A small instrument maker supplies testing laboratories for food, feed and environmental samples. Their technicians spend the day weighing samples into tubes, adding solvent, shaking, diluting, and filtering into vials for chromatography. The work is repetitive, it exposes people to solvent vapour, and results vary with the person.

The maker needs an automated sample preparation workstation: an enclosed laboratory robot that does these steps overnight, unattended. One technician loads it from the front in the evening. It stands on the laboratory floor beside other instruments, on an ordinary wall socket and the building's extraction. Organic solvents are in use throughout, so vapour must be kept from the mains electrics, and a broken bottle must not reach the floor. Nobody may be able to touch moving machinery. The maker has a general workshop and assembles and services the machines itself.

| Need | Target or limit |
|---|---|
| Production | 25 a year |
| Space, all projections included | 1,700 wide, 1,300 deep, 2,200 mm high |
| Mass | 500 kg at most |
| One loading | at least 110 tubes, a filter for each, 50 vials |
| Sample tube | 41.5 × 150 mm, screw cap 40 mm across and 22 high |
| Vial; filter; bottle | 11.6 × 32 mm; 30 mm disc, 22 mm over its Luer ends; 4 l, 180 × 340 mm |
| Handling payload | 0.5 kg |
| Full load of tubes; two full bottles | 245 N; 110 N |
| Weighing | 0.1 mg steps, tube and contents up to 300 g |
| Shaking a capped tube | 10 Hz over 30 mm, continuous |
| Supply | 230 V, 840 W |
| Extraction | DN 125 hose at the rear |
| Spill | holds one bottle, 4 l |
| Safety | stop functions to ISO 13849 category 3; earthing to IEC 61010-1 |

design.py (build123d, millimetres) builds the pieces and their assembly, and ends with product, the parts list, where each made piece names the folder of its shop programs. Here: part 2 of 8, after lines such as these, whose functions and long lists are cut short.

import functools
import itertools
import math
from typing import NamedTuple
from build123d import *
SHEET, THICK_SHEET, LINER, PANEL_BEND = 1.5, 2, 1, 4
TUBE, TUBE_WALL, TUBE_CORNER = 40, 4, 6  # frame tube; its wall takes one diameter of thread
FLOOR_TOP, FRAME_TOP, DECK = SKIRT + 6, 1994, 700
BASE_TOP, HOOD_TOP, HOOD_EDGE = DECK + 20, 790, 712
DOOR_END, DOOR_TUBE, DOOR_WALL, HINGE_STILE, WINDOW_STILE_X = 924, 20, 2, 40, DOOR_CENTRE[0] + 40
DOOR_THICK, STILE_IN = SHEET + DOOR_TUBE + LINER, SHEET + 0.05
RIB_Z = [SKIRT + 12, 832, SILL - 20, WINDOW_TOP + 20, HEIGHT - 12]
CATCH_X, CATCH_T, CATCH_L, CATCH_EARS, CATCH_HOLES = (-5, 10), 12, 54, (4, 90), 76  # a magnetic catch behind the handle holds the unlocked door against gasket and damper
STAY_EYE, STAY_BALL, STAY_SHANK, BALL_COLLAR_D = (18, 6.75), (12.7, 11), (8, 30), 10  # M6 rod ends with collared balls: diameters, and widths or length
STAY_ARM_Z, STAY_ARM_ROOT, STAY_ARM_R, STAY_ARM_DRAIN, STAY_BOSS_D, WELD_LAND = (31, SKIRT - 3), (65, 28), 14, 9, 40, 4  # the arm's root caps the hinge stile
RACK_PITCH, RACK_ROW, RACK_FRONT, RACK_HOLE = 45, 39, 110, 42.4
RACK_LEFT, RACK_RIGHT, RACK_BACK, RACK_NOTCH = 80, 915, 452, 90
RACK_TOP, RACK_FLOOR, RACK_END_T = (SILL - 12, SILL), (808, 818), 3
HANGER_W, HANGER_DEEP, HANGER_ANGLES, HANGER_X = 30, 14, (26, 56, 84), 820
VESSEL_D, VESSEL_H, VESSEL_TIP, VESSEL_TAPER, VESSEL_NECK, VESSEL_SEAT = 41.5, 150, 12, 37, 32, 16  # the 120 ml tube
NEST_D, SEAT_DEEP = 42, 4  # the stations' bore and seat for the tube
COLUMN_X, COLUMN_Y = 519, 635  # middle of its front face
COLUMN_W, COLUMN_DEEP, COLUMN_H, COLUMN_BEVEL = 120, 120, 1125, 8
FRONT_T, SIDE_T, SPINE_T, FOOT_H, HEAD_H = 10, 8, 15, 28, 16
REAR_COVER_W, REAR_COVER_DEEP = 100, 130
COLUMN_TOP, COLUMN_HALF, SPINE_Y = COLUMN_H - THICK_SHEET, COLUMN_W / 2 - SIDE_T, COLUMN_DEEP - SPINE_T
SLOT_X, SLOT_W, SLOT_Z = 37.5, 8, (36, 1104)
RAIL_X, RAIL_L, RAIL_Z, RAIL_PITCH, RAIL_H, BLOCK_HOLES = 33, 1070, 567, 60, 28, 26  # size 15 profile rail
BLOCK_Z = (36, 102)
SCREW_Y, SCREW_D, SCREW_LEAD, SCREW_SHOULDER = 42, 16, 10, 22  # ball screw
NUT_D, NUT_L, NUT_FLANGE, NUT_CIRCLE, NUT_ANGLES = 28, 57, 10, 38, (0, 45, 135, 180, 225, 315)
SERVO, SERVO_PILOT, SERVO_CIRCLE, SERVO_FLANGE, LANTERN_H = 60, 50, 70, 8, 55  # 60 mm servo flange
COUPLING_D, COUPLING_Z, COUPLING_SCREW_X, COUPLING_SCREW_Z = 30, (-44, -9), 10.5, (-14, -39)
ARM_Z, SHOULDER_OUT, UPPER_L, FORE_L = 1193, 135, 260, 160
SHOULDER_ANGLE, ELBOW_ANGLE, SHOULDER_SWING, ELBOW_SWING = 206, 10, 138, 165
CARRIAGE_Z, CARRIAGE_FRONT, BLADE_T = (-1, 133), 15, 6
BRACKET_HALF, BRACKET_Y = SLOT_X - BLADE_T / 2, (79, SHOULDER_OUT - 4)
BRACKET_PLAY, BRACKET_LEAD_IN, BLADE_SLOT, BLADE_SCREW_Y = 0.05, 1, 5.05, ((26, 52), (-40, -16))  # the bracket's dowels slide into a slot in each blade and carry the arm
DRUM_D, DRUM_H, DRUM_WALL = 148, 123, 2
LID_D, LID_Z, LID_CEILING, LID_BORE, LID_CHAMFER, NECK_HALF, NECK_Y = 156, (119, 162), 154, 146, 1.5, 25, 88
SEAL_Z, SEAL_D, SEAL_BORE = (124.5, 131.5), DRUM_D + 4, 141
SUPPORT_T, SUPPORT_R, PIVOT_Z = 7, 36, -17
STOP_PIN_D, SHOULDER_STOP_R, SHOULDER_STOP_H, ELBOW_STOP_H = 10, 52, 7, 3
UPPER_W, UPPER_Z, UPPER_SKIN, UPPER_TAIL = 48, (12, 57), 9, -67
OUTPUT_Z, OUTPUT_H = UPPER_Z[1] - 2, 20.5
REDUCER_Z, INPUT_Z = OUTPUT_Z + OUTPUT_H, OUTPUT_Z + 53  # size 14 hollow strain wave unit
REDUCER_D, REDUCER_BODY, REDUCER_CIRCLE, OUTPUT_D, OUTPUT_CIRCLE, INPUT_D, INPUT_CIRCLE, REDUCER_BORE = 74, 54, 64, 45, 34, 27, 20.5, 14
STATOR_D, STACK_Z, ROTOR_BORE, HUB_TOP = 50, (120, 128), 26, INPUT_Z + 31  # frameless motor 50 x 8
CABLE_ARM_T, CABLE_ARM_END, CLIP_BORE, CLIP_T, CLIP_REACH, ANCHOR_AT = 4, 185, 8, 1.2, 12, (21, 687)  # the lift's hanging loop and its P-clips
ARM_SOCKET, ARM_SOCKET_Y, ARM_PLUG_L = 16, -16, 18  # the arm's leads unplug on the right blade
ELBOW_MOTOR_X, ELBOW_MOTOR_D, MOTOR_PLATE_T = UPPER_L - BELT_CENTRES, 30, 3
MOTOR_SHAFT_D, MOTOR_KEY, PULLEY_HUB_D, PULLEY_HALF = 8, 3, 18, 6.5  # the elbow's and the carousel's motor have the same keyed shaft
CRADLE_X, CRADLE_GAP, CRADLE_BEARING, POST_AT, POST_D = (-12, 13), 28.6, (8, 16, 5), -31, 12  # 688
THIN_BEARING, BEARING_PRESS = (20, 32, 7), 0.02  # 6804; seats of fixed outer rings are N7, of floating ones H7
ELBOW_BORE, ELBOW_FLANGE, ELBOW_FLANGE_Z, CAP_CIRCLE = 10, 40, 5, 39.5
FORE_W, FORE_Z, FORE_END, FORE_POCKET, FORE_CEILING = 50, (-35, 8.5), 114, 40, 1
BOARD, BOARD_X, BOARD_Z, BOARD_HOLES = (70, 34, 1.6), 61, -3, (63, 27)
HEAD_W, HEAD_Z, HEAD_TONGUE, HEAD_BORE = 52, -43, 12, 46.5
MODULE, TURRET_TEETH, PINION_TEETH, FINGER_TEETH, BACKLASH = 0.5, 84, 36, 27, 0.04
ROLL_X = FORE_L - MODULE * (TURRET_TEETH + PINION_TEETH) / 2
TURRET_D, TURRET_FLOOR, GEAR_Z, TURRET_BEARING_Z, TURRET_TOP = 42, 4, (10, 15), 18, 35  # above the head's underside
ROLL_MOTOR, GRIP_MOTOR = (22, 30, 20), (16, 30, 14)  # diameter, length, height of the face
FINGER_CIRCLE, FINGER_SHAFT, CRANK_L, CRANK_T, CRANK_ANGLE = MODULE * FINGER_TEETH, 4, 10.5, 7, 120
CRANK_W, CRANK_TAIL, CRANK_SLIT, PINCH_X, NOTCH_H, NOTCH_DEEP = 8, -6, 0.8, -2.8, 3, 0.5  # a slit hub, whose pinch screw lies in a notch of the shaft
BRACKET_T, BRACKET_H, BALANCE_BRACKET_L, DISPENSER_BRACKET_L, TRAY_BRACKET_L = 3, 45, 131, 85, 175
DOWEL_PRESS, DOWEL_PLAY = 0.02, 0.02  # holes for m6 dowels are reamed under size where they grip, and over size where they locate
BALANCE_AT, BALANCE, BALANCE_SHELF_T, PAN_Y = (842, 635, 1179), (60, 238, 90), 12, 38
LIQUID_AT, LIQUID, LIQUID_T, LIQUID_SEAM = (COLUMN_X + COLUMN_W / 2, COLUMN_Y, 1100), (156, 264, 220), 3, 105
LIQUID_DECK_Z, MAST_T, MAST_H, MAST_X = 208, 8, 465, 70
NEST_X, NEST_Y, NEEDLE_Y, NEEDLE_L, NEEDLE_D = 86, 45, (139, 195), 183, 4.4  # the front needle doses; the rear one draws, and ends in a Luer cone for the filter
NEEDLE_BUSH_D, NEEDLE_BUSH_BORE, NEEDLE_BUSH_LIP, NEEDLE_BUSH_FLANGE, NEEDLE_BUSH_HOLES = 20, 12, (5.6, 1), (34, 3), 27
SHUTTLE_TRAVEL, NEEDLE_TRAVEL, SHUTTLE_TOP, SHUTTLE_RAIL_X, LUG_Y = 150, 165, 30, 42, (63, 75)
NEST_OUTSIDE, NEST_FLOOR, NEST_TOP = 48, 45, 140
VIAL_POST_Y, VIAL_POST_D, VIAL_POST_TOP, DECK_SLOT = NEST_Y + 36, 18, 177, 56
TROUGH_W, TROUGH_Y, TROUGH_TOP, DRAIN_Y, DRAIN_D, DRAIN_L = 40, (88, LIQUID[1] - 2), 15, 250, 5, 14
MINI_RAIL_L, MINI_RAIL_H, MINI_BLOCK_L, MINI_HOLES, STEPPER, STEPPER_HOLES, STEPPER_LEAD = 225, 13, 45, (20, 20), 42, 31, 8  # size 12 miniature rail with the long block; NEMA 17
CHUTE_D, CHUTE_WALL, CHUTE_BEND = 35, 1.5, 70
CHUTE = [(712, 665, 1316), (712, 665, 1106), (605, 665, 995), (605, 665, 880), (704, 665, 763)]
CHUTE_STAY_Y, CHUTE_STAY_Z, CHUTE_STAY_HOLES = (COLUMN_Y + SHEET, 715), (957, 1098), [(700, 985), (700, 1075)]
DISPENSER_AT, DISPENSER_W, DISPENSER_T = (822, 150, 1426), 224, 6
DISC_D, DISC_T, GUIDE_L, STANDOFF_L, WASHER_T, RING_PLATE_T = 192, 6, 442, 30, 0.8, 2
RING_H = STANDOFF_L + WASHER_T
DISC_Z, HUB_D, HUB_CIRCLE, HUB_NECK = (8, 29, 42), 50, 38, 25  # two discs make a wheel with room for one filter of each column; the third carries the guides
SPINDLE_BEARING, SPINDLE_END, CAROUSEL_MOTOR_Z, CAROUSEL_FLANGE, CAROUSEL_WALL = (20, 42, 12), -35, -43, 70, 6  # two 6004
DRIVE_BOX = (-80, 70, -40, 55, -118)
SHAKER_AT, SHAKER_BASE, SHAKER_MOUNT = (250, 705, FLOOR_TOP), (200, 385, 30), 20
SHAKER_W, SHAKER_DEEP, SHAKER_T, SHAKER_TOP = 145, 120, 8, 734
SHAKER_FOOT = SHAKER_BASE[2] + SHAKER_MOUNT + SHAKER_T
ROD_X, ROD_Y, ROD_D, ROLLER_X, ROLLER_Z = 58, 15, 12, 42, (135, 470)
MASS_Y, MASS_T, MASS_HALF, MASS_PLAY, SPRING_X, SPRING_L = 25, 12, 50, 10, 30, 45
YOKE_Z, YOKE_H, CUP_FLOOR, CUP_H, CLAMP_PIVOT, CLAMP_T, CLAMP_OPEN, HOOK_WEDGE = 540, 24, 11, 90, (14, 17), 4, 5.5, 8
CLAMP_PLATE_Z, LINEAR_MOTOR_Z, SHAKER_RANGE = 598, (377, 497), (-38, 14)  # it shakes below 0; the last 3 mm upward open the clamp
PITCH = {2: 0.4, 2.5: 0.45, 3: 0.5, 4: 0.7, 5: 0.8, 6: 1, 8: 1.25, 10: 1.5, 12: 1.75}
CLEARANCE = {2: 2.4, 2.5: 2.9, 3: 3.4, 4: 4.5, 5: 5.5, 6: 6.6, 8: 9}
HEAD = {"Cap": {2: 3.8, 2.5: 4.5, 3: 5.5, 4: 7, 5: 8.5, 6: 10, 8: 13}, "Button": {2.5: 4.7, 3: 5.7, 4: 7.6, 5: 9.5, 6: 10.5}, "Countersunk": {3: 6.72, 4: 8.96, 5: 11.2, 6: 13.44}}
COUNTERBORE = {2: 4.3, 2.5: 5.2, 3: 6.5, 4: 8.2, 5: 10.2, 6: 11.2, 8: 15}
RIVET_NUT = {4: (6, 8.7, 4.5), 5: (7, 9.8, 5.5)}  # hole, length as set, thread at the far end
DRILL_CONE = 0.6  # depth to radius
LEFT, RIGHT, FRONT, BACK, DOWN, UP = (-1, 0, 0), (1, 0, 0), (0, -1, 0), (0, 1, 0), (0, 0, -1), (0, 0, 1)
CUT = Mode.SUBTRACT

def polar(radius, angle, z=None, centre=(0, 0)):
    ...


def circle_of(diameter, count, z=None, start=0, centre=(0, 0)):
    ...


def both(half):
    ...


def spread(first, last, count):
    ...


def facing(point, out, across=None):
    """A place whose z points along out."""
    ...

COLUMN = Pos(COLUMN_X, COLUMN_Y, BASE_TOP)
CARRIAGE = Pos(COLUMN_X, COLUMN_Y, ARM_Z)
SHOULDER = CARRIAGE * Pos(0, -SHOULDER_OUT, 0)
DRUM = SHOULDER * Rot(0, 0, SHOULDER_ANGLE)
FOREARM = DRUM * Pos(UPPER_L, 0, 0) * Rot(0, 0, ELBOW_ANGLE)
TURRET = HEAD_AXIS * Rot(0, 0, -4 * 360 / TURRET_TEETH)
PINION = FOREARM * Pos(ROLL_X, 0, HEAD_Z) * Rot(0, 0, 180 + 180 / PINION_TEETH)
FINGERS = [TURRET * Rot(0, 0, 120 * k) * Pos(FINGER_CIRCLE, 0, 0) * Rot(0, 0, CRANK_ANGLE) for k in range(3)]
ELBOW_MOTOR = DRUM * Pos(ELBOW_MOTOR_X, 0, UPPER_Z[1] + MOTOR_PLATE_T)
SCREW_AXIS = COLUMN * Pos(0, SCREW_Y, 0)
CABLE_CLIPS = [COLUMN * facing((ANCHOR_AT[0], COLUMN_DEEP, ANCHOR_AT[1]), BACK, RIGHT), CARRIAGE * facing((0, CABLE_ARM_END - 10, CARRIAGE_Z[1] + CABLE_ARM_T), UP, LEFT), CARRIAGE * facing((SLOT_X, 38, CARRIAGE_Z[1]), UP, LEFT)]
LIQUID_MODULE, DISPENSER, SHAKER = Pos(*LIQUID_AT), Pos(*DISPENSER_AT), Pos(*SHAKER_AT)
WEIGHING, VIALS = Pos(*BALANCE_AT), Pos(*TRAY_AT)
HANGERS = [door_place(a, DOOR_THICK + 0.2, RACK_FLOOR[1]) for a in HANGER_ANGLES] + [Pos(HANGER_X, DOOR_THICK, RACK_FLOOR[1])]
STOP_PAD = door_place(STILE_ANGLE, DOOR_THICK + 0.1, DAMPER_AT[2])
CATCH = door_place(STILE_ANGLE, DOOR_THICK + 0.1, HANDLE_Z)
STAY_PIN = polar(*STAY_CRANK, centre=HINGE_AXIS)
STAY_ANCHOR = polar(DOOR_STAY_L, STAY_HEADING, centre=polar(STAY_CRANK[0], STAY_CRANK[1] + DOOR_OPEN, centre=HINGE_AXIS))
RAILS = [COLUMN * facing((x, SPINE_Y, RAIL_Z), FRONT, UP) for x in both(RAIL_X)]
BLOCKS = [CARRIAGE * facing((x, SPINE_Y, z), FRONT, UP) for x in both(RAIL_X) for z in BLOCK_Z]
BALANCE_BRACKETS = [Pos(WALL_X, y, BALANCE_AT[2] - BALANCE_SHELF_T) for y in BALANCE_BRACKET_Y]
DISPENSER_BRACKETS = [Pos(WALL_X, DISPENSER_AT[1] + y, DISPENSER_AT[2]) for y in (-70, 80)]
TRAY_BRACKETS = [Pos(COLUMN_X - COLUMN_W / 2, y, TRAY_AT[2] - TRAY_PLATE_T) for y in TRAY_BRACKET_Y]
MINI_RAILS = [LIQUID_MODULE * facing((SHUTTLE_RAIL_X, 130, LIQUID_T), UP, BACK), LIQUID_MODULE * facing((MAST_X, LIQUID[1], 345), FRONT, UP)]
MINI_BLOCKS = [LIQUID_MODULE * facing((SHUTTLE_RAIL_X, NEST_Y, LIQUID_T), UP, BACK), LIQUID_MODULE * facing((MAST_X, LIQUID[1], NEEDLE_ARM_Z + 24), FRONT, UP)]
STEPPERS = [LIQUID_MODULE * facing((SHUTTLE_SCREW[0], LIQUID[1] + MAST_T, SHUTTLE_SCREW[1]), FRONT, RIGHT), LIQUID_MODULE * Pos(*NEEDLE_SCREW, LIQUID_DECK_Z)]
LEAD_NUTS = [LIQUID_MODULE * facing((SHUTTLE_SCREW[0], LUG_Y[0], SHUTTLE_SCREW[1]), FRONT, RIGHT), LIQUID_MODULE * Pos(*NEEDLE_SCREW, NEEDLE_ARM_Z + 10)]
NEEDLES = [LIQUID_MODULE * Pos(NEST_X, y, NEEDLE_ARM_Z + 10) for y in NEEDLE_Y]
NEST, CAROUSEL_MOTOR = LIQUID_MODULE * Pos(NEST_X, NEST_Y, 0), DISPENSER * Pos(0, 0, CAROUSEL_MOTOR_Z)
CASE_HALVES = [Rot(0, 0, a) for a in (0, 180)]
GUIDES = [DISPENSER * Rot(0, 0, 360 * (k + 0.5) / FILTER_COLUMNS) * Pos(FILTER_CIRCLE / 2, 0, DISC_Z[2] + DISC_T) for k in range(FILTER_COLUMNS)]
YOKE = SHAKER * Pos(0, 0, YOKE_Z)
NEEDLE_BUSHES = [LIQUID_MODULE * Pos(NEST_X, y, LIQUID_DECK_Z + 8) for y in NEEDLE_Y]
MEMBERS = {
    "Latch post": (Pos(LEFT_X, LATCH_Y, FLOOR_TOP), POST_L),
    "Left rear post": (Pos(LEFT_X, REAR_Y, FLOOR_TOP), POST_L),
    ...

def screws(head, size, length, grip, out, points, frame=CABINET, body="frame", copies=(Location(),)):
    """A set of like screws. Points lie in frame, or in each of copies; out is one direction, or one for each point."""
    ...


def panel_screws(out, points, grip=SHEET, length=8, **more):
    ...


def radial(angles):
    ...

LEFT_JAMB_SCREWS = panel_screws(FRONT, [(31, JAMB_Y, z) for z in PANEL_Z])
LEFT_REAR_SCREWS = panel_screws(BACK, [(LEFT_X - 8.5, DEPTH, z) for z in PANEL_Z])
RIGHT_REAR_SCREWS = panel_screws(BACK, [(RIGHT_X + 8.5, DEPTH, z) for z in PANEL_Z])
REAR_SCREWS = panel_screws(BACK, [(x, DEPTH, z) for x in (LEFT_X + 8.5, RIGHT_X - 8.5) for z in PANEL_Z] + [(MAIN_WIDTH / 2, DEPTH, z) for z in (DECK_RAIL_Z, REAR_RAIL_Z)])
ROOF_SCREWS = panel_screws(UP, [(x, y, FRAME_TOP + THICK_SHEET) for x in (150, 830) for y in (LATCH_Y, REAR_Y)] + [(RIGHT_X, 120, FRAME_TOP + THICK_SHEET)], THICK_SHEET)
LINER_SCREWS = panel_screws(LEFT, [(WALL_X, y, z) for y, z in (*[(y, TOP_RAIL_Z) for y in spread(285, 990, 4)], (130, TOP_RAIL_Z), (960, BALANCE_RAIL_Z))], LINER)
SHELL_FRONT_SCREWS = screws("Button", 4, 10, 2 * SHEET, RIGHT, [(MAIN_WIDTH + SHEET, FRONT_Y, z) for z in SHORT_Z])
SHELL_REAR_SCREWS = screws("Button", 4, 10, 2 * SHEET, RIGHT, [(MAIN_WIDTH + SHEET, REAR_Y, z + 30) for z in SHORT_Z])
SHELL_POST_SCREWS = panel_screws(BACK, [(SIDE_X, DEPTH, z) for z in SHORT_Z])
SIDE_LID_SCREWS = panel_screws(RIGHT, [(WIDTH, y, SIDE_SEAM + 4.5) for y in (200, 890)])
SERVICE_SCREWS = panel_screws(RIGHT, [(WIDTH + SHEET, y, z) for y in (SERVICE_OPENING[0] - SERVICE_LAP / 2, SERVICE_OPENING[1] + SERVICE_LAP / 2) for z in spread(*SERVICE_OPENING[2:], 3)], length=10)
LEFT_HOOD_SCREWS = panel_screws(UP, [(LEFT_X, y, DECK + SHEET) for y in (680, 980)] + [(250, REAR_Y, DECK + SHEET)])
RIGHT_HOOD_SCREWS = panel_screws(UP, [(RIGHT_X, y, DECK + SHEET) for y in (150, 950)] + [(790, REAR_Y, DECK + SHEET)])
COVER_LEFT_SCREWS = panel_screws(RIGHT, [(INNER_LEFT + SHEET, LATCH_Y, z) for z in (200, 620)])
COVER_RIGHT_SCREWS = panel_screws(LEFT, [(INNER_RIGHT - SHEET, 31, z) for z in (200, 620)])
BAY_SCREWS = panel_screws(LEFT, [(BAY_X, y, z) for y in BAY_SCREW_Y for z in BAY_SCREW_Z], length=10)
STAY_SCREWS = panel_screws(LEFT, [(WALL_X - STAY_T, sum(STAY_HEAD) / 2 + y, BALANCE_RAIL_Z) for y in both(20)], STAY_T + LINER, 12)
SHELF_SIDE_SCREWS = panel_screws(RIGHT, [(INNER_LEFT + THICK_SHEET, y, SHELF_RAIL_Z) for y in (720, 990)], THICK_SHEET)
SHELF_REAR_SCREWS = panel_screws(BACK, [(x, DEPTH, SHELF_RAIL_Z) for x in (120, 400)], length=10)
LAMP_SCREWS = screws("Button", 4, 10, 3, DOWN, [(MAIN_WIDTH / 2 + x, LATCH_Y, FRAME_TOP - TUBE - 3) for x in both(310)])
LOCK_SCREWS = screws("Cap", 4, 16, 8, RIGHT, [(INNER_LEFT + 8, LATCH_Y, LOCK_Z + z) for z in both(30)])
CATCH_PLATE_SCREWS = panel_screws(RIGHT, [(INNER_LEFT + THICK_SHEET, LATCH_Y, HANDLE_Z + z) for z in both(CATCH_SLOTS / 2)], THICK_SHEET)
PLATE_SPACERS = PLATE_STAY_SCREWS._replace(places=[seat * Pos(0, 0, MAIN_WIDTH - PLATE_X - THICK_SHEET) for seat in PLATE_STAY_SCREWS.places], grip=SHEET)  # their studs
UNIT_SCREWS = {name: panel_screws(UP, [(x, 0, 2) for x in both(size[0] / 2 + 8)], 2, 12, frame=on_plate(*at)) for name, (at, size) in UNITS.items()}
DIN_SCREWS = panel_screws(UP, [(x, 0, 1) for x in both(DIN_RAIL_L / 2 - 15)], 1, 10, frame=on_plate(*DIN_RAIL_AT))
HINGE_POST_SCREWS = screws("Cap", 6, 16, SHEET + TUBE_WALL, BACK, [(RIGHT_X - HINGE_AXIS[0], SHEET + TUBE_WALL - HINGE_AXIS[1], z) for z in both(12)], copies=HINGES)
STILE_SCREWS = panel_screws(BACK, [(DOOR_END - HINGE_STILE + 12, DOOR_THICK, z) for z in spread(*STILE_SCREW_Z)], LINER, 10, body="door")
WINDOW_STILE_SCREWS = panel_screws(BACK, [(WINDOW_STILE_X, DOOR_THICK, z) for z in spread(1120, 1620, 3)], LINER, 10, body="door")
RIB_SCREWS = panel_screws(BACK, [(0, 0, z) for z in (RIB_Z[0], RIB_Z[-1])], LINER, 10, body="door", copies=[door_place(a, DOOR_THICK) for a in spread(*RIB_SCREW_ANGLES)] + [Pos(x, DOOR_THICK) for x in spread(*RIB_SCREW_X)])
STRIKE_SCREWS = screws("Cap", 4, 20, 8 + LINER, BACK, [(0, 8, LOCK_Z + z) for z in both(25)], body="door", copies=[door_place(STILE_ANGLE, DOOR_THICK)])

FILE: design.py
STOP_PAD_SCREWS = screws("Cap", 5, 20, 8 + LINER + 0.1, BACK, [(0, 8, z) for z in both(20)], STOP_PAD, "door")
CATCH_SCREWS = screws("Cap", 4, 16, CATCH_EARS[0] + LINER + 0.1, BACK, [(0, CATCH_EARS[0], z) for z in both(CATCH_HOLES / 2)], CATCH, "door")
STAY_ANCHOR_SCREW, STAY_PIN_SCREW = [screws("Hex", 6, 16, STAY_BALL[1], DOWN, [(*at, STAY_ARM_Z[0] - STAY_BALL[1])], body=body) for at, body in ((STAY_ANCHOR, "frame"), (STAY_PIN, "door"))]  # with threadlocker; a spanner reaches under the skirt
HANGER_SCREWS = screws("Cap", 5, 20, 8 + LINER + 0.2, BACK, [(-7, 8, z - RACK_FLOOR[1]) for z in RIB_Z[1:3]], body="door", copies=HANGERS)
RACK_TOP_SCREWS = screws("Countersunk", 4, 20, 12, UP, [(8, HANGER_DEEP / 2 + 2, RACK_TOP[1] - RACK_FLOOR[1])], body="door", copies=HANGERS)
RACK_FLOOR_SCREWS = screws("Cap", 4, 16, 10, DOWN, [(8, HANGER_DEEP / 2 + 2, -10)], body="door", copies=HANGERS)
RACK_END_SCREWS = panel_screws(RIGHT, [(RACK_RIGHT + RACK_END_T, y, sum(z) / 2) for y in (70, 230, RACK_FRONT + 7 * RACK_ROW) for z in (RACK_FLOOR, RACK_TOP)], RACK_END_T, 12, body="door")
RACK_STILE_SCREWS = screws("Cap", 5, 14, RACK_END_T + LINER, BACK, [(DOOR_END - HINGE_STILE / 2, DOOR_THICK + RACK_END_T, z) for z in (RACK_FLOOR[1] + 12, RACK_TOP[0] - 12)], body="door")
NOTCH_HALF = math.sqrt(RACK_NOTCH**2 - (COLUMN_Y - SHOULDER_OUT - RACK_BACK) ** 2)
BACK_PLATE_L = RACK_RIGHT - COLUMN_X - NOTCH_HALF
BACK_PLATES = [Pos(COLUMN_X + side * (NOTCH_HALF + BACK_PLATE_L / 2), RACK_BACK, RACK_FLOOR[0]) for side in both(1)]
BACK_PLATE_SCREWS = screws("Button", 3, 8, SHEET, BACK, [(x, SHEET, sum(z) / 2 - RACK_FLOOR[0]) for x in (-145, 0, 145) for z in (RACK_FLOOR, RACK_TOP)], body="door", copies=BACK_PLATES)

# column
END_Z = (FOOT_H / 2, COLUMN_TOP - HEAD_H / 2)
SENSOR_Z = (67, 1076)
REAR_COVER_HOLES = [(x, COLUMN_DEEP + REAR_COVER_DEEP - 14) for x in both(18) + both(38)]
FOOT_SCREWS = screws("Cap", 6, 35, 20, DOWN, [(x, y, -20) for x in both(42) for y in (28, 72)], COLUMN)
SPINE_SCREWS = screws("Cap", 5, 20, 9, BACK, [(x, SPINE_Y + 9, z) for x in both(32) for z in END_Z], COLUMN)
RAIL_HOLES = [RAIL_PITCH * (k - 8.5) for k in range(18)]
RAIL_SCREWS = screws("Cap", 4, 20, 9.7, UP, [(x, 0, 9.7) for x in RAIL_HOLES], copies=RAILS)
SIDE_SCREWS = [screws("Countersunk", 4, 16, SIDE_T, (side, 0, 0), [(side * COLUMN_W / 2, SPINE_Y + SPINE_T / 2, z) for z in spread(57, 1047, 4)] + [(side * COLUMN_W / 2, 50, z) for z in END_Z], COLUMN) for side in both(1)]
FRONT_SCREWS = screws("Countersunk", 4, 16, FRONT_T, FRONT, [(x, 0, z) for x in both(18) for z in END_Z] + [(x, 0, END_Z[1]) for x in both(SLOT_X)], COLUMN)
SENSOR_SCREWS = screws("Countersunk", 4, 14, FRONT_T, FRONT, [(x, 0, z) for x in both(18) for z in SENSOR_Z], COLUMN)
COLUMN_CAP_SCREWS = panel_screws(UP, [(x, y, COLUMN_H) for x in both(42) for y in (30, 90)], THICK_SHEET, frame=COLUMN)
CAP_REAR_SCREWS = panel_screws(UP, [(*at, COLUMN_H) for at in REAR_COVER_HOLES], THICK_SHEET, 12, frame=COLUMN)
REAR_COVER_SCREWS = screws("Cap", 4, 30, BASE_TOP - DECK, DOWN, [(*at, DECK - BASE_TOP) for at in REAR_COVER_HOLES], COLUMN)
COUPLING_SCREWS = screws("Cap", 3, 12, 5, FRONT, [(COUPLING_SCREW_X, -4.5, z) for z in COUPLING_SCREW_Z], SCREW_AXIS, "lift screw")
SERVO_SCREWS = screws("Cap", 5, 75, LANTERN_H + SERVO_FLANGE, DOWN, circle_of(SERVO_CIRCLE, 4, -LANTERN_H - SERVO_FLANGE, 45, (0, SCREW_Y)), COLUMN)

# carriage and shoulder
BLOCK_SCREWS = screws("Cap", 4, 16, 12, UP, [(x, y, RAIL_H + 12) for x in both(BLOCK_HOLES / 2) for y in both(BLOCK_HOLES / 2)], body="carriage", copies=BLOCKS)
NUT_SCREWS = screws("Cap", 5, 20, NUT_FLANGE, DOWN, [polar(NUT_CIRCLE / 2, a, CARRIAGE_Z[0] - NUT_FLANGE, (0, SCREW_Y)) for a in NUT_ANGLES], CARRIAGE, "carriage")
CABLE_ARM_SCREWS = panel_screws(UP, [(0, y, CARRIAGE_Z[1] + CABLE_ARM_T) for y in (59, 71)], CABLE_ARM_T, 10, frame=CARRIAGE, body="carriage")
CLIP_SCREWS = [panel_screws(UP, [(CLIP_REACH, 0, 2 * CLIP_T)], 2 * CLIP_T, frame=clip, body=body) for clip, body in zip(CABLE_CLIPS, ("frame", "carriage", "carriage"))]
BLADE_INNER_SCREWS, BLADE_OUTER_SCREWS = [[screws("Countersunk", 5, 14, BLADE_T, (side, 0, 0), [(side * (BRACKET_HALF + BLADE_T), y, z) for y in ys for z in BLOCK_Z], CARRIAGE, "carriage") for side in both(1)] for ys in BLADE_SCREW_Y]
LID_SCREWS = screws("Cap", 5, 30, 18, UP, [(x, y, CARRIAGE_Z[1] + 18) for x in both(13) for y in (94, 120)], SHOULDER, "carriage")
SUPPORT_SCREWS = screws("Countersunk", 5, 20, SUPPORT_T, DOWN, [(x, y, CARRIAGE_Z[0] - SUPPORT_T) for x in both(20) for y in (92, 120)], SHOULDER, "carriage")
CUP_SCREWS = screws("Button", 3, 10, 4, DOWN, circle_of(41, 3, CARRIAGE_Z[0] - SUPPORT_T - 4, 90), SHOULDER, "carriage")
ARM_SOCKET_SCREWS = screws("Button", 3, 6, 2, RIGHT, [(BRACKET_HALF + BLADE_T + 2, ARM_SOCKET_Y + y, CARRIAGE_Z[1] - 9) for y in both(4)], CARRIAGE, "carriage")
HOUSING_SCREWS = screws("Countersunk", 4, 16, LID_Z[1] - LID_CEILING, UP, circle_of(61, 4, LID_Z[1], 45), SHOULDER, "carriage")
REDUCER_SCREWS = screws("Cap", 3, 16, 7, DOWN, circle_of(REDUCER_CIRCLE, 8, REDUCER_Z - 7), SHOULDER, "carriage")
HUB_SCREWS = screws("Cap", 3, 35, HUB_TOP - INPUT_Z, UP, circle_of(INPUT_CIRCLE, 3, HUB_TOP), SHOULDER, "shoulder rotor")
READER_SCREWS = screws("Cap", 2, 8, 4, DOWN, [(x, 18, LID_CEILING - 4) for x in both(9)], SHOULDER, "carriage")
GLAND_SCREWS = screws("Button", 2.5, 8, 4, UP, circle_of(26, 4, LID_Z[1] + 4), SHOULDER, "carriage")
SEAL_ANGLES, SHELL_ANGLES, HATCH_ANGLES = (200, 270, 340), (60, 300), (125, 180, 235)
SEAL_SCREWS = screws("Countersunk", 3, 6, (LID_D - SEAL_D) / 2 - 0.1, radial(SEAL_ANGLES), [polar(LID_D / 2 - 0.1, a, sum(SEAL_Z) / 2) for a in SEAL_ANGLES], SHOULDER, "carriage")
JOINT_DRIVES = [SHOULDER * facing((0, -54, LID_CEILING), DOWN, RIGHT), DRUM * Pos(0, 48, UPPER_Z[0])]
JOINT_DRIVE_SCREWS = [screws("Cap", 2.5, 6, 2, UP, [(x, 0, 2) for x in both(22)], place, body) for place, body in zip(JOINT_DRIVES, ("carriage", "drum"))]

# drum and upper arm
OUTPUT_SCREWS = screws("Cap", 3, 8, 4, DOWN, circle_of(OUTPUT_CIRCLE, 8, OUTPUT_Z - 4, 22.5), DRUM, "drum")
ARM_FLOOR_SCREWS = screws("Countersunk", 4, 16, UPPER_SKIN, DOWN, [(x, 0, UPPER_Z[0]) for x in (100, 160, 220)], DRUM, "drum")
DRUM_BASE_SCREWS = screws("Cap", 4, 25, 5 + UPPER_SKIN, DOWN, [(x, 0, UPPER_Z[0] - 5) for x in (POST_AT, 48)], DRUM, "drum")
DRUM_SHELL_SCREWS, HATCH_SCREWS = [screws("Button", 3, 6, DRUM_WALL, radial(angles), [polar(DRUM_D / 2, a, 5) for a in angles], DRUM, "drum") for angles in (SHELL_ANGLES, HATCH_ANGLES)]
CLAMP_SCREWS = screws("Button", 3, 8, DRUM_WALL, RIGHT, [(DRUM_D / 2, 0, z) for z in (89, 104)], DRUM, "drum")
MOTOR_PLATE_SCREWS = screws("Cap", 3, 20, MOTOR_PLATE_T + UPPER_SKIN, UP, [(x, y, 0) for x in (-7, 10) for y in both(17.2)], ELBOW_MOTOR, "drum")
TENSION_SCREW = screws("Set", 4, 16, 0, LEFT, [(POST_AT - POST_D / 2 - 16, 0, UPPER_Z[0] + UPPER_SKIN + 3.8)], DRUM, "drum")
ELBOW_MOTOR_SCREWS = screws("Countersunk", 3, 8, MOTOR_PLATE_T, DOWN, circle_of(22, 4, -MOTOR_PLATE_T, 45), ELBOW_MOTOR, "drum")
ELBOW_CAP_SCREWS = screws("Button", 2.5, 8, 3, UP, circle_of(CAP_CIRCLE, 6, UPPER_Z[1] + 3, 30, (UPPER_L, 0)), DRUM, "drum")
PULLEY_SET_SCREW = screws("Set", 3, 5, 0, LEFT, [(-PULLEY_HUB_D / 2, 0, -9.5)], ELBOW_MOTOR, "elbow rotor")
SHOULDER_STOP_ANGLE = 180 - SHOULDER_SWING - 2 * math.degrees(math.asin((STOP_PIN_D + HEAD["Cap"][4]) / (4 * SHOULDER_STOP_R)))  # screws' heads meet the stop pins
SHOULDER_STOPS = screws("Cap", 4, 6, 0, DOWN, [polar(SHOULDER_STOP_R, a, UPPER_Z[0] - 5) for a in both(SHOULDER_STOP_ANGLE)], DRUM, "drum")
ELBOW_STOP_R = (STOP_PIN_D + HEAD["Cap"][3]) / (4 * math.cos(math.radians(ELBOW_SWING / 2)))
ELBOW_STOP = screws("Cap", 3, 6, 0, UP, [(ELBOW_STOP_R, 0, FORE_Z[1])], FOREARM, "forearm")

# forearm and gripper
ELBOW_SCREWS = screws("Cap", 3, 10, ELBOW_FLANGE_Z - FORE_CEILING, DOWN, circle_of(31, 6, FORE_CEILING), FOREARM, "forearm")
BOARD_PLACE = FOREARM * facing((BOARD_X, 0, BOARD_Z), DOWN, RIGHT)
BOARD_SCREWS = screws("Cap", 2.5, 6, BOARD[2], UP, [(x, y, BOARD[2]) for x in both(BOARD_HOLES[0] / 2) for y in both(BOARD_HOLES[1] / 2)], BOARD_PLACE, "forearm")
FORE_COVER_SCREWS = screws("Button", 2.5, 6, SHEET, DOWN, [(x, y, FORE_Z[0]) for x in (10, 100) for y in both((FORE_W + FORE_POCKET) / 4)], FOREARM, "forearm")
TONGUE_SCREWS = screws("Countersunk", 3, 14, FORE_Z[1] - FORE_CEILING, UP, [(FORE_END - HEAD_TONGUE / 2, y, FORE_Z[1]) for y in (-14, 0, 14)], FOREARM, "forearm")
HEAD_HOLES = [(x, y) for x in (FORE_END + 4.5, FORE_L - 22) for y in both(22)]
HEAD_LID_SCREWS = screws("Countersunk", 3, 8, THICK_SHEET, UP, [(x, y * 0.98, FORE_Z[1] + THICK_SHEET) for x, y in HEAD_HOLES], FOREARM, "forearm")
ROLL_SENSOR_SCREWS = screws("Countersunk", 3, 6, THICK_SHEET, UP, [(FORE_L + x, 0, FORE_Z[1] + THICK_SHEET) for x in both(8)], FOREARM, "forearm")
HEAD_COVER_SCREWS = screws("Button", 2.5, 6, SHEET, DOWN, [(x, y, HEAD_Z) for x, y in HEAD_HOLES], FOREARM, "forearm")
KEEPER_SCREWS = screws("Button", 4, 6, 0, UP, [polar(19, a, HEAD_Z + TURRET_BEARING_Z + 2 * THIN_BEARING[2], (FORE_L, 0)) for a in both(70)], FOREARM, "forearm")
ROLL_MOTOR_SCREWS = screws("Cap", 2, 5, 2, DOWN, [(ROLL_X, y, HEAD_Z + ROLL_MOTOR[2] - 2) for y in both(8)], FOREARM, "forearm")
PINION_SET_SCREW = screws("Set", 3, 3, 0, RIGHT, [(4.5, 0, 7)], PINION, "roll rotor")
GRIP_MOTOR_SCREWS = screws("Cap", 2, 5, 2, DOWN, [(0, y, GRIP_MOTOR[2] - 2) for y in both(6)], TURRET, "turret")
TURRET_SCREWS = screws("Countersunk", 3, 14, GEAR_Z[0], DOWN, circle_of(32, 3, 0, 60), TURRET, "turret")

SUN_SET_SCREW = screws("Set", 2, 3, 0, RIGHT, [(4, 0, 3)], TURRET, "sun")
CRANK_SCREWS = [screws("Cap", 2.5, 8, (CRANK_W - CRANK_SLIT) / 2, FRONT, [(PINCH_X, -CRANK_W / 2, -0.5 - CRANK_T / 2)], place, f"finger {k + 1}") for k, place in enumerate(FINGERS)]

# stations
BRACKET_WALL_HOLES = [(-BRACKET_T, -20, z) for z in (-14, -34)]
WALL_SCREWS = screws("Button", 4, 10, BRACKET_T + LINER, LEFT, BRACKET_WALL_HOLES, copies=BALANCE_BRACKETS + DISPENSER_BRACKETS)
TRAY_WALL_SCREWS = screws("Button", 5, 10, BRACKET_T, LEFT, BRACKET_WALL_HOLES, copies=TRAY_BRACKETS)
SHELF_TOP_SCREWS = screws("Button", 4, 8, BRACKET_T, DOWN, [(x, 19, -BRACKET_T) for x in (-120, -72)], copies=BALANCE_BRACKETS)
DISPENSER_SCREWS = screws("Button", 4, 8, BRACKET_T, DOWN, [(x, 16, -BRACKET_T) for x in (-74, -40)], copies=DISPENSER_BRACKETS)
TRAY_TOP_SCREWS = screws("Button", 4, 8, BRACKET_T, DOWN, [(x, 19, -BRACKET_T) for x in (-160, -50)], copies=TRAY_BRACKETS)
BALANCE_SCREWS = screws("Cap", 5, 20, BALANCE_SHELF_T, DOWN, [(0, y, -BALANCE_SHELF_T) for y in (70, 225)], WEIGHING)
PAN_SCREW = screws("Countersunk", 4, 12, 7, UP, [(0, PAN_Y, BALANCE[2] + 40)], WEIGHING)
LIQUID_SCREWS = screws("Button", 5, 10, LIQUID_T, RIGHT, [(LIQUID_T, y, z) for y in (62, 98) for z in (100, 170)], LIQUID_MODULE)
LIQUID_FRONT_SCREWS = [screws("Button", 3, 6, SHEET, FRONT, [(x, 0, z) for x in (16, LIQUID[0] - 16) for z in zs], LIQUID_MODULE) for zs in ((20, LIQUID_SEAM - 12), (LIQUID_SEAM + 12, LIQUID_DECK_Z - 20))]
LIQUID_WALL_SCREWS = [screws("Countersunk", 3, 10, LIQUID_T, way, [(x, y, LIQUID_DECK_Z + 4) for y in (70, 170)] + [(x, LIQUID[1] + MAST_T / 2, z) for z in (70, 180)], LIQUID_MODULE) for x, way in ((0, LEFT), (LIQUID[0], RIGHT))]
MAST_SCREWS = screws("Countersunk", 3, 10, LIQUID_T, DOWN, [(x, LIQUID[1] + MAST_T / 2, 0) for x in (80, 135)], LIQUID_MODULE)
MINI_RAIL_HOLES = [(x, 0, 3.5) for x in spread(-100, 100, 5)]
MINI_RAIL_SCREWS = [screws("Cap", 3, 8, 3.5, UP, MINI_RAIL_HOLES, rail) for rail in MINI_RAILS]
MINI_BLOCK_SCREWS = [screws("Cap", 3, 10, 7, UP, [(x, y, MINI_RAIL_H + 7) for x in both(MINI_HOLES[0] / 2) for y in both(MINI_HOLES[1] / 2)], block, body) for block, body in zip(MINI_BLOCKS, ("shuttle", "needle arm"))]
STEPPER_SCREWS = [screws("Cap", 3, 12, 8, UP, [(x, y, 8) for x in both(STEPPER_HOLES / 2) for y in both(STEPPER_HOLES / 2)], motor) for motor in STEPPERS]
LEAD_NUT_SCREWS = [screws("Cap", 3, 10, 3.5, UP, [(x, 0, 3.5) for x in both(8)], nut, body) for nut, body in zip(LEAD_NUTS, ("shuttle", "needle arm"))]
STOP_RUN = MINI_BLOCK_L / 2 + HEAD["Cap"][5] / 2  # a screw's head stops each block at each end
SHUTTLE_STOPS, NEEDLE_STOPS = [screws("Cap", 5, 8, 0, UP, [(x, 11, 0) for x in (-STOP_RUN, travel + STOP_RUN)], block) for block, travel in zip(MINI_BLOCKS, (SHUTTLE_TRAVEL, NEEDLE_TRAVEL))]
VIAL_POST_SCREW = screws("Cap", 5, 20, 8, DOWN, [(NEST_X, VIAL_POST_Y, SHUTTLE_TOP - 8)], LIQUID_MODULE, "shuttle")
NEST_SCREW = screws("Countersunk", 5, 20, NEST_FLOOR - SEAT_DEEP - SHUTTLE_TOP, UP, [(0, 0, NEST_FLOOR - SEAT_DEEP)], NEST, "shuttle")
TROUGH_LUGS = [(NEST_X + TROUGH_W / 2 + 5, y) for y in (110, 240)]
TROUGH_SCREWS = screws("Button", 3, 6, 3, UP, [(*at, LIQUID_T + 3) for at in TROUGH_LUGS], LIQUID_MODULE)
HOLDER_SCREWS = screws("Cap", 3, 20, 10, DOWN, [(0, y, -10) for y in both(7.5)], body="needle arm", copies=NEEDLES)
CHUTE_SET_SCREW = screws("Set", 4, 6, 0, FRONT, [(CHUTE[0][0] - LIQUID_AT[0], CHUTE[0][1] - LIQUID_AT[1] - CHUTE_D / 2 - 6, LIQUID_DECK_Z + 4)], LIQUID_MODULE)
CHUTE_STAY_SCREWS = screws("Button", 5, 10, THICK_SHEET, RIGHT, [(LIQUID_AT[0] + THICK_SHEET, *at) for at in CHUTE_STAY_HOLES])
NEEDLE_BUSH_SCREWS = screws("Button", 3, 8, NEEDLE_BUSH_FLANGE[1], UP, circle_of(NEEDLE_BUSH_HOLES, 2, NEEDLE_BUSH_FLANGE[1]), copies=NEEDLE_BUSHES)
RING_POSTS = circle_of(250, 4, None, 45)
RING_SCREWS = panel_screws(UP, [(*at, DISPENSER_T + RING_H + RING_PLATE_T) for at in RING_POSTS], RING_PLATE_T, frame=DISPENSER)
STANDOFF_SCREWS = screws("Countersunk", 4, 12, DISPENSER_T + WASHER_T, DOWN, [(*at, 0) for at in RING_POSTS], DISPENSER)
CAROUSEL_MOTOR_SCREWS = screws("Countersunk", 3, 10, CAROUSEL_WALL, UP, circle_of(28, 4, CAROUSEL_MOTOR_Z + CAROUSEL_WALL, 45), DISPENSER)
CAROUSEL_HOUSING_SCREWS = screws("Cap", 4, 12, CAROUSEL_WALL, DOWN, circle_of(CAROUSEL_FLANGE - 10, 4, -CAROUSEL_WALL), DISPENSER)
CAROUSEL_HUB_SCREWS = screws("Countersunk", 4, 12, DISC_T, DOWN, circle_of(HUB_CIRCLE, 3, DISC_Z[0], 60), DISPENSER, "carousel")
CAROUSEL_SET_SCREW = screws("Set", 4, 6, 0, LEFT, [(-SPINDLE_BEARING[0] / 2, 0, SPINDLE_END + 4.5)], DISPENSER, "carousel")
MAGAZINE_SCREWS = screws("Button", 4, 25, DISC_Z[2] + DISC_T - DISC_Z[1], UP, circle_of(HUB_CIRCLE, 3, DISC_Z[2] + DISC_T, 60), DISPENSER, "carousel")
GUIDE_SCREWS = [screws("Countersunk", 4, 16, DISC_T, way, [(0, 0, z)], body="carousel", copies=GUIDES) for way, z in ((DOWN, -DISC_T), (UP, GUIDE_L + DISC_T))]
DRIVE_BOX_SCREWS = screws("Button", 4, 6, SHEET, DOWN, [(x, 8, -SHEET) for x in (DRIVE_BOX[0] - 12, DRIVE_BOX[1] + 12)], DISPENSER)
SLIDE_SCREWS = screws("Button", 3, 8, 3, DOWN, [(x, 66, -3) for x in both(27)], DISPENSER)
MOUNTS = [(x, y) for x in both(55) for y in both(44)]
SHAKER_BASE_SCREWS = screws("Cap", 5, 35, SHAKER_BASE[2], UP, [(x, y, SHAKER_BASE[2]) for x in both(80) for y in (90, 270)], SHAKER)
MOUNT_SCREWS = screws("Cap", 6, 14, SHAKER_T, UP, [(*at, SHAKER_FOOT) for at in MOUNTS], SHAKER)
ROD_SCREWS = [screws("Cap", 6, 20, SHAKER_T, way, [(x, ROD_Y, z) for x in both(ROD_X)], SHAKER) for way, z in ((DOWN, SHAKER_FOOT - SHAKER_T), (UP, CLAMP_PLATE_Z + SHAKER_T))]
SPRING_SPIGOTS = [screws("Cap", 6, 8, 0, way, [(x, MASS_Y + MASS_T / 2, z) for x in both(SPRING_X)], SHAKER, body) for way, z, body in ((UP, SHAKER_FOOT, "frame"), (DOWN, SHAKER_FOOT + SPRING_L, "counter-mass"))]
ROLLERS = [SHAKER * facing((x, MASS_Y, z), FRONT) for x in both(ROLLER_X) for z in ROLLER_Z]
ROLLER_SCREWS = screws("Cap", 5, 25, 16, UP, [(0, 0, 16)], body="counter-mass", copies=ROLLERS)
LINEAR_MOTOR_SCREWS = screws("Cap", 5, 20, MASS_T, BACK, [(x, MASS_Y + MASS_T, z) for x in both(17) for z in (LINEAR_MOTOR_Z[0] + 15, LINEAR_MOTOR_Z[1] - 15)], SHAKER, "counter-mass")
CUP_SCREW = screws("Countersunk", 6, 45, YOKE_H + CUP_FLOOR - SEAT_DEEP, UP, [(0, 0, YOKE_H + CUP_FLOOR - SEAT_DEEP)], YOKE, "slider")
CASE_HOLES = [(x, SHAKER_DEEP / 2 + SHEET) for x in both(35)] + [(x, 30) for x in both(SHAKER_W / 2 + SHEET)]
SHAKER_CASE_SCREWS = [panel_screws([BACK, BACK, LEFT, RIGHT], [(*at, z - SHAKER_T / 2) for at in CASE_HOLES], frame=SHAKER, copies=CASE_HALVES) for z in (SHAKER_FOOT, CLAMP_PLATE_Z + SHAKER_T, SHAKER_TOP)]


def beneath(group, *hosts):
    """The rivet nuts under a set of screws: the copy that each is set in, its place and its body. The hosts take turns."""
    return [(hosts[k % len(hosts)], place * Pos(0, 0, -group.grip), group.body) for k, place in enumerate(group.places)]


# Walls that are thinner than a screw have a rivet nut for it.
RIVET_NUTS = {4: [*beneath(STILE_SCREWS, "Hinge stile-1"), *beneath(WINDOW_STILE_SCREWS, "Window stile-1"), *beneath(RIB_SCREWS, "Edge rib-1", "Edge rib-2"), *beneath(STRIKE_SCREWS, "Latch stile-1"), *beneath(CATCH_SCREWS, "Latch stile-1"),
                  *beneath(SERVICE_SCREWS, "Side shell-1"), *beneath(BAY_SCREWS, "Bay front-1"), *beneath(SHELF_REAR_SCREWS, "Shelf wall-1"), *[nut for s in (*UNIT_SCREWS.values(), DIN_SCREWS) for nut in beneath(s, "Electrical plate-1")],
                  *[nut for s in (CAP_REAR_SCREWS, REAR_COVER_SCREWS) for nut in beneath(s, "Column rear cover-2", "Column rear cover-1")]],
              5: [*beneath(HANGER_SCREWS, "Rack rib-1", "Rack rib-2"), *beneath(RACK_STILE_SCREWS, "Hinge stile-1"), *beneath(STOP_PAD_SCREWS, "Latch stile-1")]}


class Dowels(NamedTuple):
    size: float
    length: float
    grip: float  # how deep they stand in their host
    host: str
    places: list  # on the host's face; z points out of it
    frame: Location
    body: str
    first: int

    @property
    def names(self):
        return [f"Dowel {self.size}x{self.length}-{self.first + k + 1}" for k in range(len(self.places))]


DOWELS = []


def dowels(size, length, grip, host, out, points, frame, body="frame"):
    first = sum(len(d.places) for d in DOWELS if d.size == size)
    DOWELS.append(Dowels(size, length, grip, host, [frame * facing(point, out) for point in points], frame, body, first))
    return DOWELS[-1]


# Dowels line up the lift's screw with its rails, the shoulder's two bearings with each other, and the arm with its blades.
BASE_DOWELS = dowels(6, 24, 16, "Base plate-1", UP, [(x, 88, 0) for x in both(42)], COLUMN)
FOOT_DOWELS, HEAD_DOWELS = [dowels(6, 24, 24 - SPINE_T, host, BACK, [(x, SPINE_Y, z) for x in both(18)], COLUMN) for host, z in zip(("Column foot-1", "Column head-1"), END_Z)]
HOUSING_DOWELS = dowels(4, 10, 5, "Shoulder housing-1", UP, circle_of(61, 2, LID_CEILING), SHOULDER, "carriage")
SUPPORT_DOWELS, LID_DOWELS = [dowels(4, 10, 5, "Bracket-1", out, [(0, y, z) for y in (92, 120)], SHOULDER, "carriage") for out, z in zip((DOWN, UP), CARRIAGE_Z)]
ARM_DOWELS = dowels(4, 10, 5, "Upper arm-1", DOWN, [(x, 0, UPPER_Z[0] + UPPER_SKIN) for x in (70, 190)], DRUM, "drum")
BLADE_DOWELS = [dowels(5, 14, 9, "Bracket-1", (side, 0, 0), [(side * (BRACKET_HALF - BRACKET_PLAY), y, sum(BLOCK_Z) / 2) for y in BLADE_SCREW_Y[1]], CARRIAGE, "carriage") for side in both(1)]


# ================================================================ modelling helpers
SKETCH_PLANE = {"x": (Plane.YZ, 1), "y": (Plane.XZ, -1), "z": (Plane.XY, 1)}


def rounded_path(points, closed):
    """The lines and arcs through corners, each a point and its radius."""
    runs = []
    for k, (corner, radius) in enumerate(points):
        if radius and (closed or 0 < k < len(points) - 1):
            back, on = ((points[j % len(points)][0] - corner).normalized() for j in (k - 1, k + 1))
            half = math.radians(back.get_angle(on)) / 2
            reach = radius / math.tan(half)
            runs.append((corner + back * reach, corner + (back + on).normalized() * (radius / math.sin(half) - radius), corner + on * reach))
        else:
            runs.append((corner,))
    edges = []
    for run, following in zip(runs, runs[1:] + runs[:1] if closed else runs[1:]):
        if len(run) == 3:
            edges.append(Edge.make_three_point_arc(*run))
        if (following[0] - run[-1]).length > 1e-5:
            edges.append(Edge.make_line(run[-1], following[0]))
    return Wire(edges)


def profile(plane, corners):
    """A sketch through corners (u, v), or (u, v, radius) where they are rounded."""
    with BuildSketch(plane) as sketch:
        add(Face(rounded_path([(Vector(c[0], c[1]), c[2] if len(c) > 2 else 0) for c in corners], True)))
    return sketch.sketch


def prism(axis, corners, low, high, mode=Mode.ADD):
    """Extrudes a profile along x (corners in y, z), y (x, z) or z (x, y)."""
    plane, sense = SKETCH_PLANE[axis]
    extrude(profile(plane.offset(sense * low), corners), amount=high - low, dir=plane.z_dir * sense, mode=mode)


def rectangle(u0, u1, v0, v1, radius=0):
    return [(u0, v0, radius), (u1, v0, radius), (u1, v1, radius), (u0, v1, radius)]


def block(x, y, z, radius=0, mode=Mode.ADD):
    """A block between pairs of x, y and z, its upright edges rounded."""
    prism("z", rectangle(*x, *y, radius), *z, mode)


def rod(diameter, low, high, at=((0, 0),), axis="z", mode=Mode.ADD):
    """Cylinders along an axis, at points of the plane across it."""
    plane, sense = SKETCH_PLANE[axis]
    with BuildSketch(plane.offset(sense * low)) as sketch:
        with Locations(*at):
            Circle(diameter / 2)
    extrude(sketch.sketch, amount=high - low, dir=plane.z_dir * sense, mode=mode)


def bore(diameter, low, high, at=((0, 0),), axis="z"):
    rod(diameter, low, high, at, axis, CUT)


def turned(corners, mode=Mode.ADD, at=(0, 0)):
    """Revolves a half section (radius, z) about an upright axis."""
    revolve(profile(Plane(origin=(*at, 0), x_dir=RIGHT, z_dir=FRONT), corners), Axis((*at, 0), UP), mode=mode)


def lead_in(diameter, z, way, at=(0, 0), size=0.5):
    """Chamfers the mouth of a bore that opens upward (way 1) or downward (-1)."""
    turned([(0, z), (diameter / 2 + size, z), (diameter / 2 - size, z - 2 * way * size), (0, z - 2 * way * size)], CUT, at)


def strip(axis, line, low, high, thick=SHEET, radius=None):
    """Bent sheet: one face follows the line and the metal lies to its left. A corner's third number is its radius on that face."""
    points = [Vector(p[0], p[1]) for p in line]
    ways = [(b - a).normalized() for a, b in zip(points, points[1:])]
    near, far = [], []
    for k, point in enumerate(points):
        before, after = ways[max(k - 1, 0)], ways[min(k, len(ways) - 1)]
        shifted = point + Vector(-before.Y - after.Y, before.X + after.X) * (thick / (1 + before.dot(after)))
        turn = before.cross(after).Z
        inside = radius or thick
        own = 0 if abs(turn) < 1e-6 else line[k][2] if len(line[k]) > 2 else inside + thick * (turn > 0)
        near.append((point.X, point.Y, own))
        far.append((shifted.X, shifted.Y, own and own - math.copysign(thick, turn)))
    prism(axis, near + far[::-1], low, high)


def square_tube(width, depth, wall, corner, length):
    block(both(width / 2), both(depth / 2), (0, length), corner)
    block(both(width / 2 - wall), both(depth / 2 - wall), (0, length), corner - wall, CUT)


def cutter(corners):
    with BuildPart() as tool:
        turned(corners)
    return tool.part


def sink(tool, group, frame):
    back = (frame or group.frame).inverse()
    with Locations(*[back * place for place in group.places]):
        add(tool, mode=CUT)


def clear(*groups, frame=None, above=0, hole=None):
    """Clearance holes for screws, with their countersinks, or with room above the heads."""
    for s in groups:
        r, head = (hole or CLEARANCE[s.size]) / 2, (HEAD[s.head][s.size] if s.head == "Countersunk" else COUNTERBORE[s.size]) / 2
        if s.head == "Countersunk":
            top = [(r, r - head), (head + 0.5, 0.5), (0, 0.5)]
        else:
            top = [(r, 0), (head, 0), (head, above), (0, above)] if above else [(r, 0.5), (0, 0.5)]
        sink(cutter([(0, -s.grip - 0.5), (r, -s.grip - 0.5), *top]), s, frame)


def thread(*groups, frame=None, depth=None):
    """Tapped holes for screws, with the tap drill's run-on beneath them."""
    for s in groups:
        pitch, mouth = PITCH[s.size], 0.5 - s.grip if s.head != "Set" else 15
        end = -s.grip - depth if depth else -s.length - (2 * pitch if s.head != "Set" else 1)
        core = [(0, end - 2 * pitch), ((s.size - pitch) / 2, end - 2 * pitch), ((s.size - pitch) / 2, end)] if s.head != "Set" and not depth else [(0, end)]
        sink(cutter([*core, (s.size / 2, end), (s.size / 2, mouth), (0, mouth)]), s, frame)


def nut_holes(*groups, frame=None):
    """Holes for the rivet nuts under these screws."""
    for s in groups:
        sink(cutter(rectangle(0, RIVET_NUT[s.size][0] / 2, -s.grip - 4, 0.5 - s.grip)), s, frame)


def gripping_holes(*groups, frame=None):
    """Holes that these dowels are pressed into."""
    for d in groups:
        r, floor = (d.size - DOWEL_PRESS) / 2, -d.grip - 1
        sink(cutter([(0, floor - DRILL_CONE * r), (r, floor), (r, 0.5), (0, 0.5)]), d, frame)


def locating_holes(*groups, depth=None):
    """Holes that slide over these dowels."""
    for d in groups:
        sink(cutter(rectangle(0, (d.size + DOWEL_PLAY) / 2, -0.5, depth or d.length - d.grip + 1)), d, None)


def tube_seat(floor, top):
    """A bore that guides the sample tube's wall, and a seat that centres its tip."""
    bore(NEST_D, floor, top)
    bore(VESSEL_SEAT, floor - SEAT_DEEP, floor)
    lead_in(NEST_D, top, 1, size=1.5)


def involute_teeth(teeth, low, high):
    """A spur gear of 20 degrees; one tooth points along x."""
    pitch, angle = MODULE * teeth / 2, math.radians(20)
    base = pitch * math.cos(angle)

    def half_width(radius):
        roll = math.acos(min(base / radius, 1))
        return math.degrees((math.pi * MODULE / 2 - BACKLASH) / (2 * pitch) + math.tan(angle) - angle - math.tan(roll) + roll)

    radii = (pitch - 1.25 * MODULE, pitch - 0.5 * MODULE, pitch + 0.2 * MODULE, pitch + MODULE)
    tooth = [(r, -half_width(r)) for r in radii] + [(r, half_width(r)) for r in radii[::-1]]
    prism("z", [polar(r, 360 * k / teeth + a) for k in range(teeth) for r, a in tooth], low, high)


def vent(plane_low, plane_high, x, z, diameter=114):
    """Slots in a rear wall, within a circle."""
    with BuildSketch(Plane.XZ.offset(-plane_low)) as slots:
        for height in spread(-48, 48, 9):
            with Locations((x, z + height)):
                SlotOverall(round(2 * math.sqrt((diameter / 2) ** 2 - height**2)), 7)
    extrude(slots.sketch, amount=plane_high - plane_low, dir=BACK, mode=CUT)


def pipe(points, diameter, wall, bend, mode=Mode.ADD):
    path = rounded_path([(Vector(p), bend) for p in points], False)
    with BuildSketch(Plane(origin=points[0], z_dir=Vector(points[1]) - Vector(points[0]))) as section:
        Circle(diameter / 2)
        if wall:
            Circle(diameter / 2 - wall, mode=CUT)
    sweep(section.sketch, path, mode=mode)


# ================================================================ frame
FRAME_SCREWS = [LEFT_JAMB_SCREWS, LEFT_REAR_SCREWS, RIGHT_REAR_SCREWS, REAR_SCREWS, ROOF_SCREWS, LINER_SCREWS, SHELL_FRONT_SCREWS, SHELL_REAR_SCREWS, SHELL_POST_SCREWS, SIDE_LID_SCREWS,
                LEFT_HOOD_SCREWS, RIGHT_HOOD_SCREWS, COVER_LEFT_SCREWS, COVER_RIGHT_SCREWS, SHELF_SIDE_SCREWS, LAMP_SCREWS, LOCK_SCREWS, CATCH_PLATE_SCREWS, WALL_SCREWS, STAY_SCREWS, PLATE_SPACERS]


def frame_tube(place, length):
    """A length of the frame's tube, tapped wherever a screw meets it."""
    square_tube(TUBE, TUBE, TUBE_WALL, TUBE_CORNER, length)
    for group in FRAME_SCREWS:
        seats = [(place.inverse() * p).position for p in group.places]
        own = [p for p, seat in zip(group.places, seats) if 0 < seat.Z < length and min(abs(seat.X), abs(seat.Y)) < TUBE / 2 - TUBE_CORNER and max(abs(seat.X), abs(seat.Y)) < TUBE]
        if own:
            thread(group._replace(places=own), frame=place, depth=TUBE_WALL + 1)


def member(name):
    with BuildPart() as tube:
        frame_tube(*MEMBERS[name])
    return tube.part


def make_latch_post():
    return member("Latch post")


def make_left_rear_post():
    return member("Left rear post")


def make_right_rear_post():
    return member("Right rear post")


def make_hinge_post():
    with BuildPart() as post:
        frame_tube(*MEMBERS["Hinge post"])
        clear(HINGE_POST_SCREWS, frame=MEMBERS["Hinge post"][0], above=TUBE)
    return post.part


def make_front_short_post():
    return member("Front short post")


def make_rear_short_post():
    return member("Rear short post")


def make_left_deck_rail():
    return member("Left deck rail")


def make_shelf_rail():
    return member("Shelf rail")


def make_left_top_rail():
    return member("Left top rail")


def make_floor_rail():
    return member("Floor rail")


def make_right_deck_rail():
    return member("Right deck rail")


def make_balance_rail():
    return member("Balance rail")


def make_dispenser_rail():
    return member("Dispenser rail")


def make_right_top_rail():
    return member("Right top rail")


def make_side_rail():
    return member("Side rail")


def make_rear_deck_rail():
    return member("Rear deck rail")
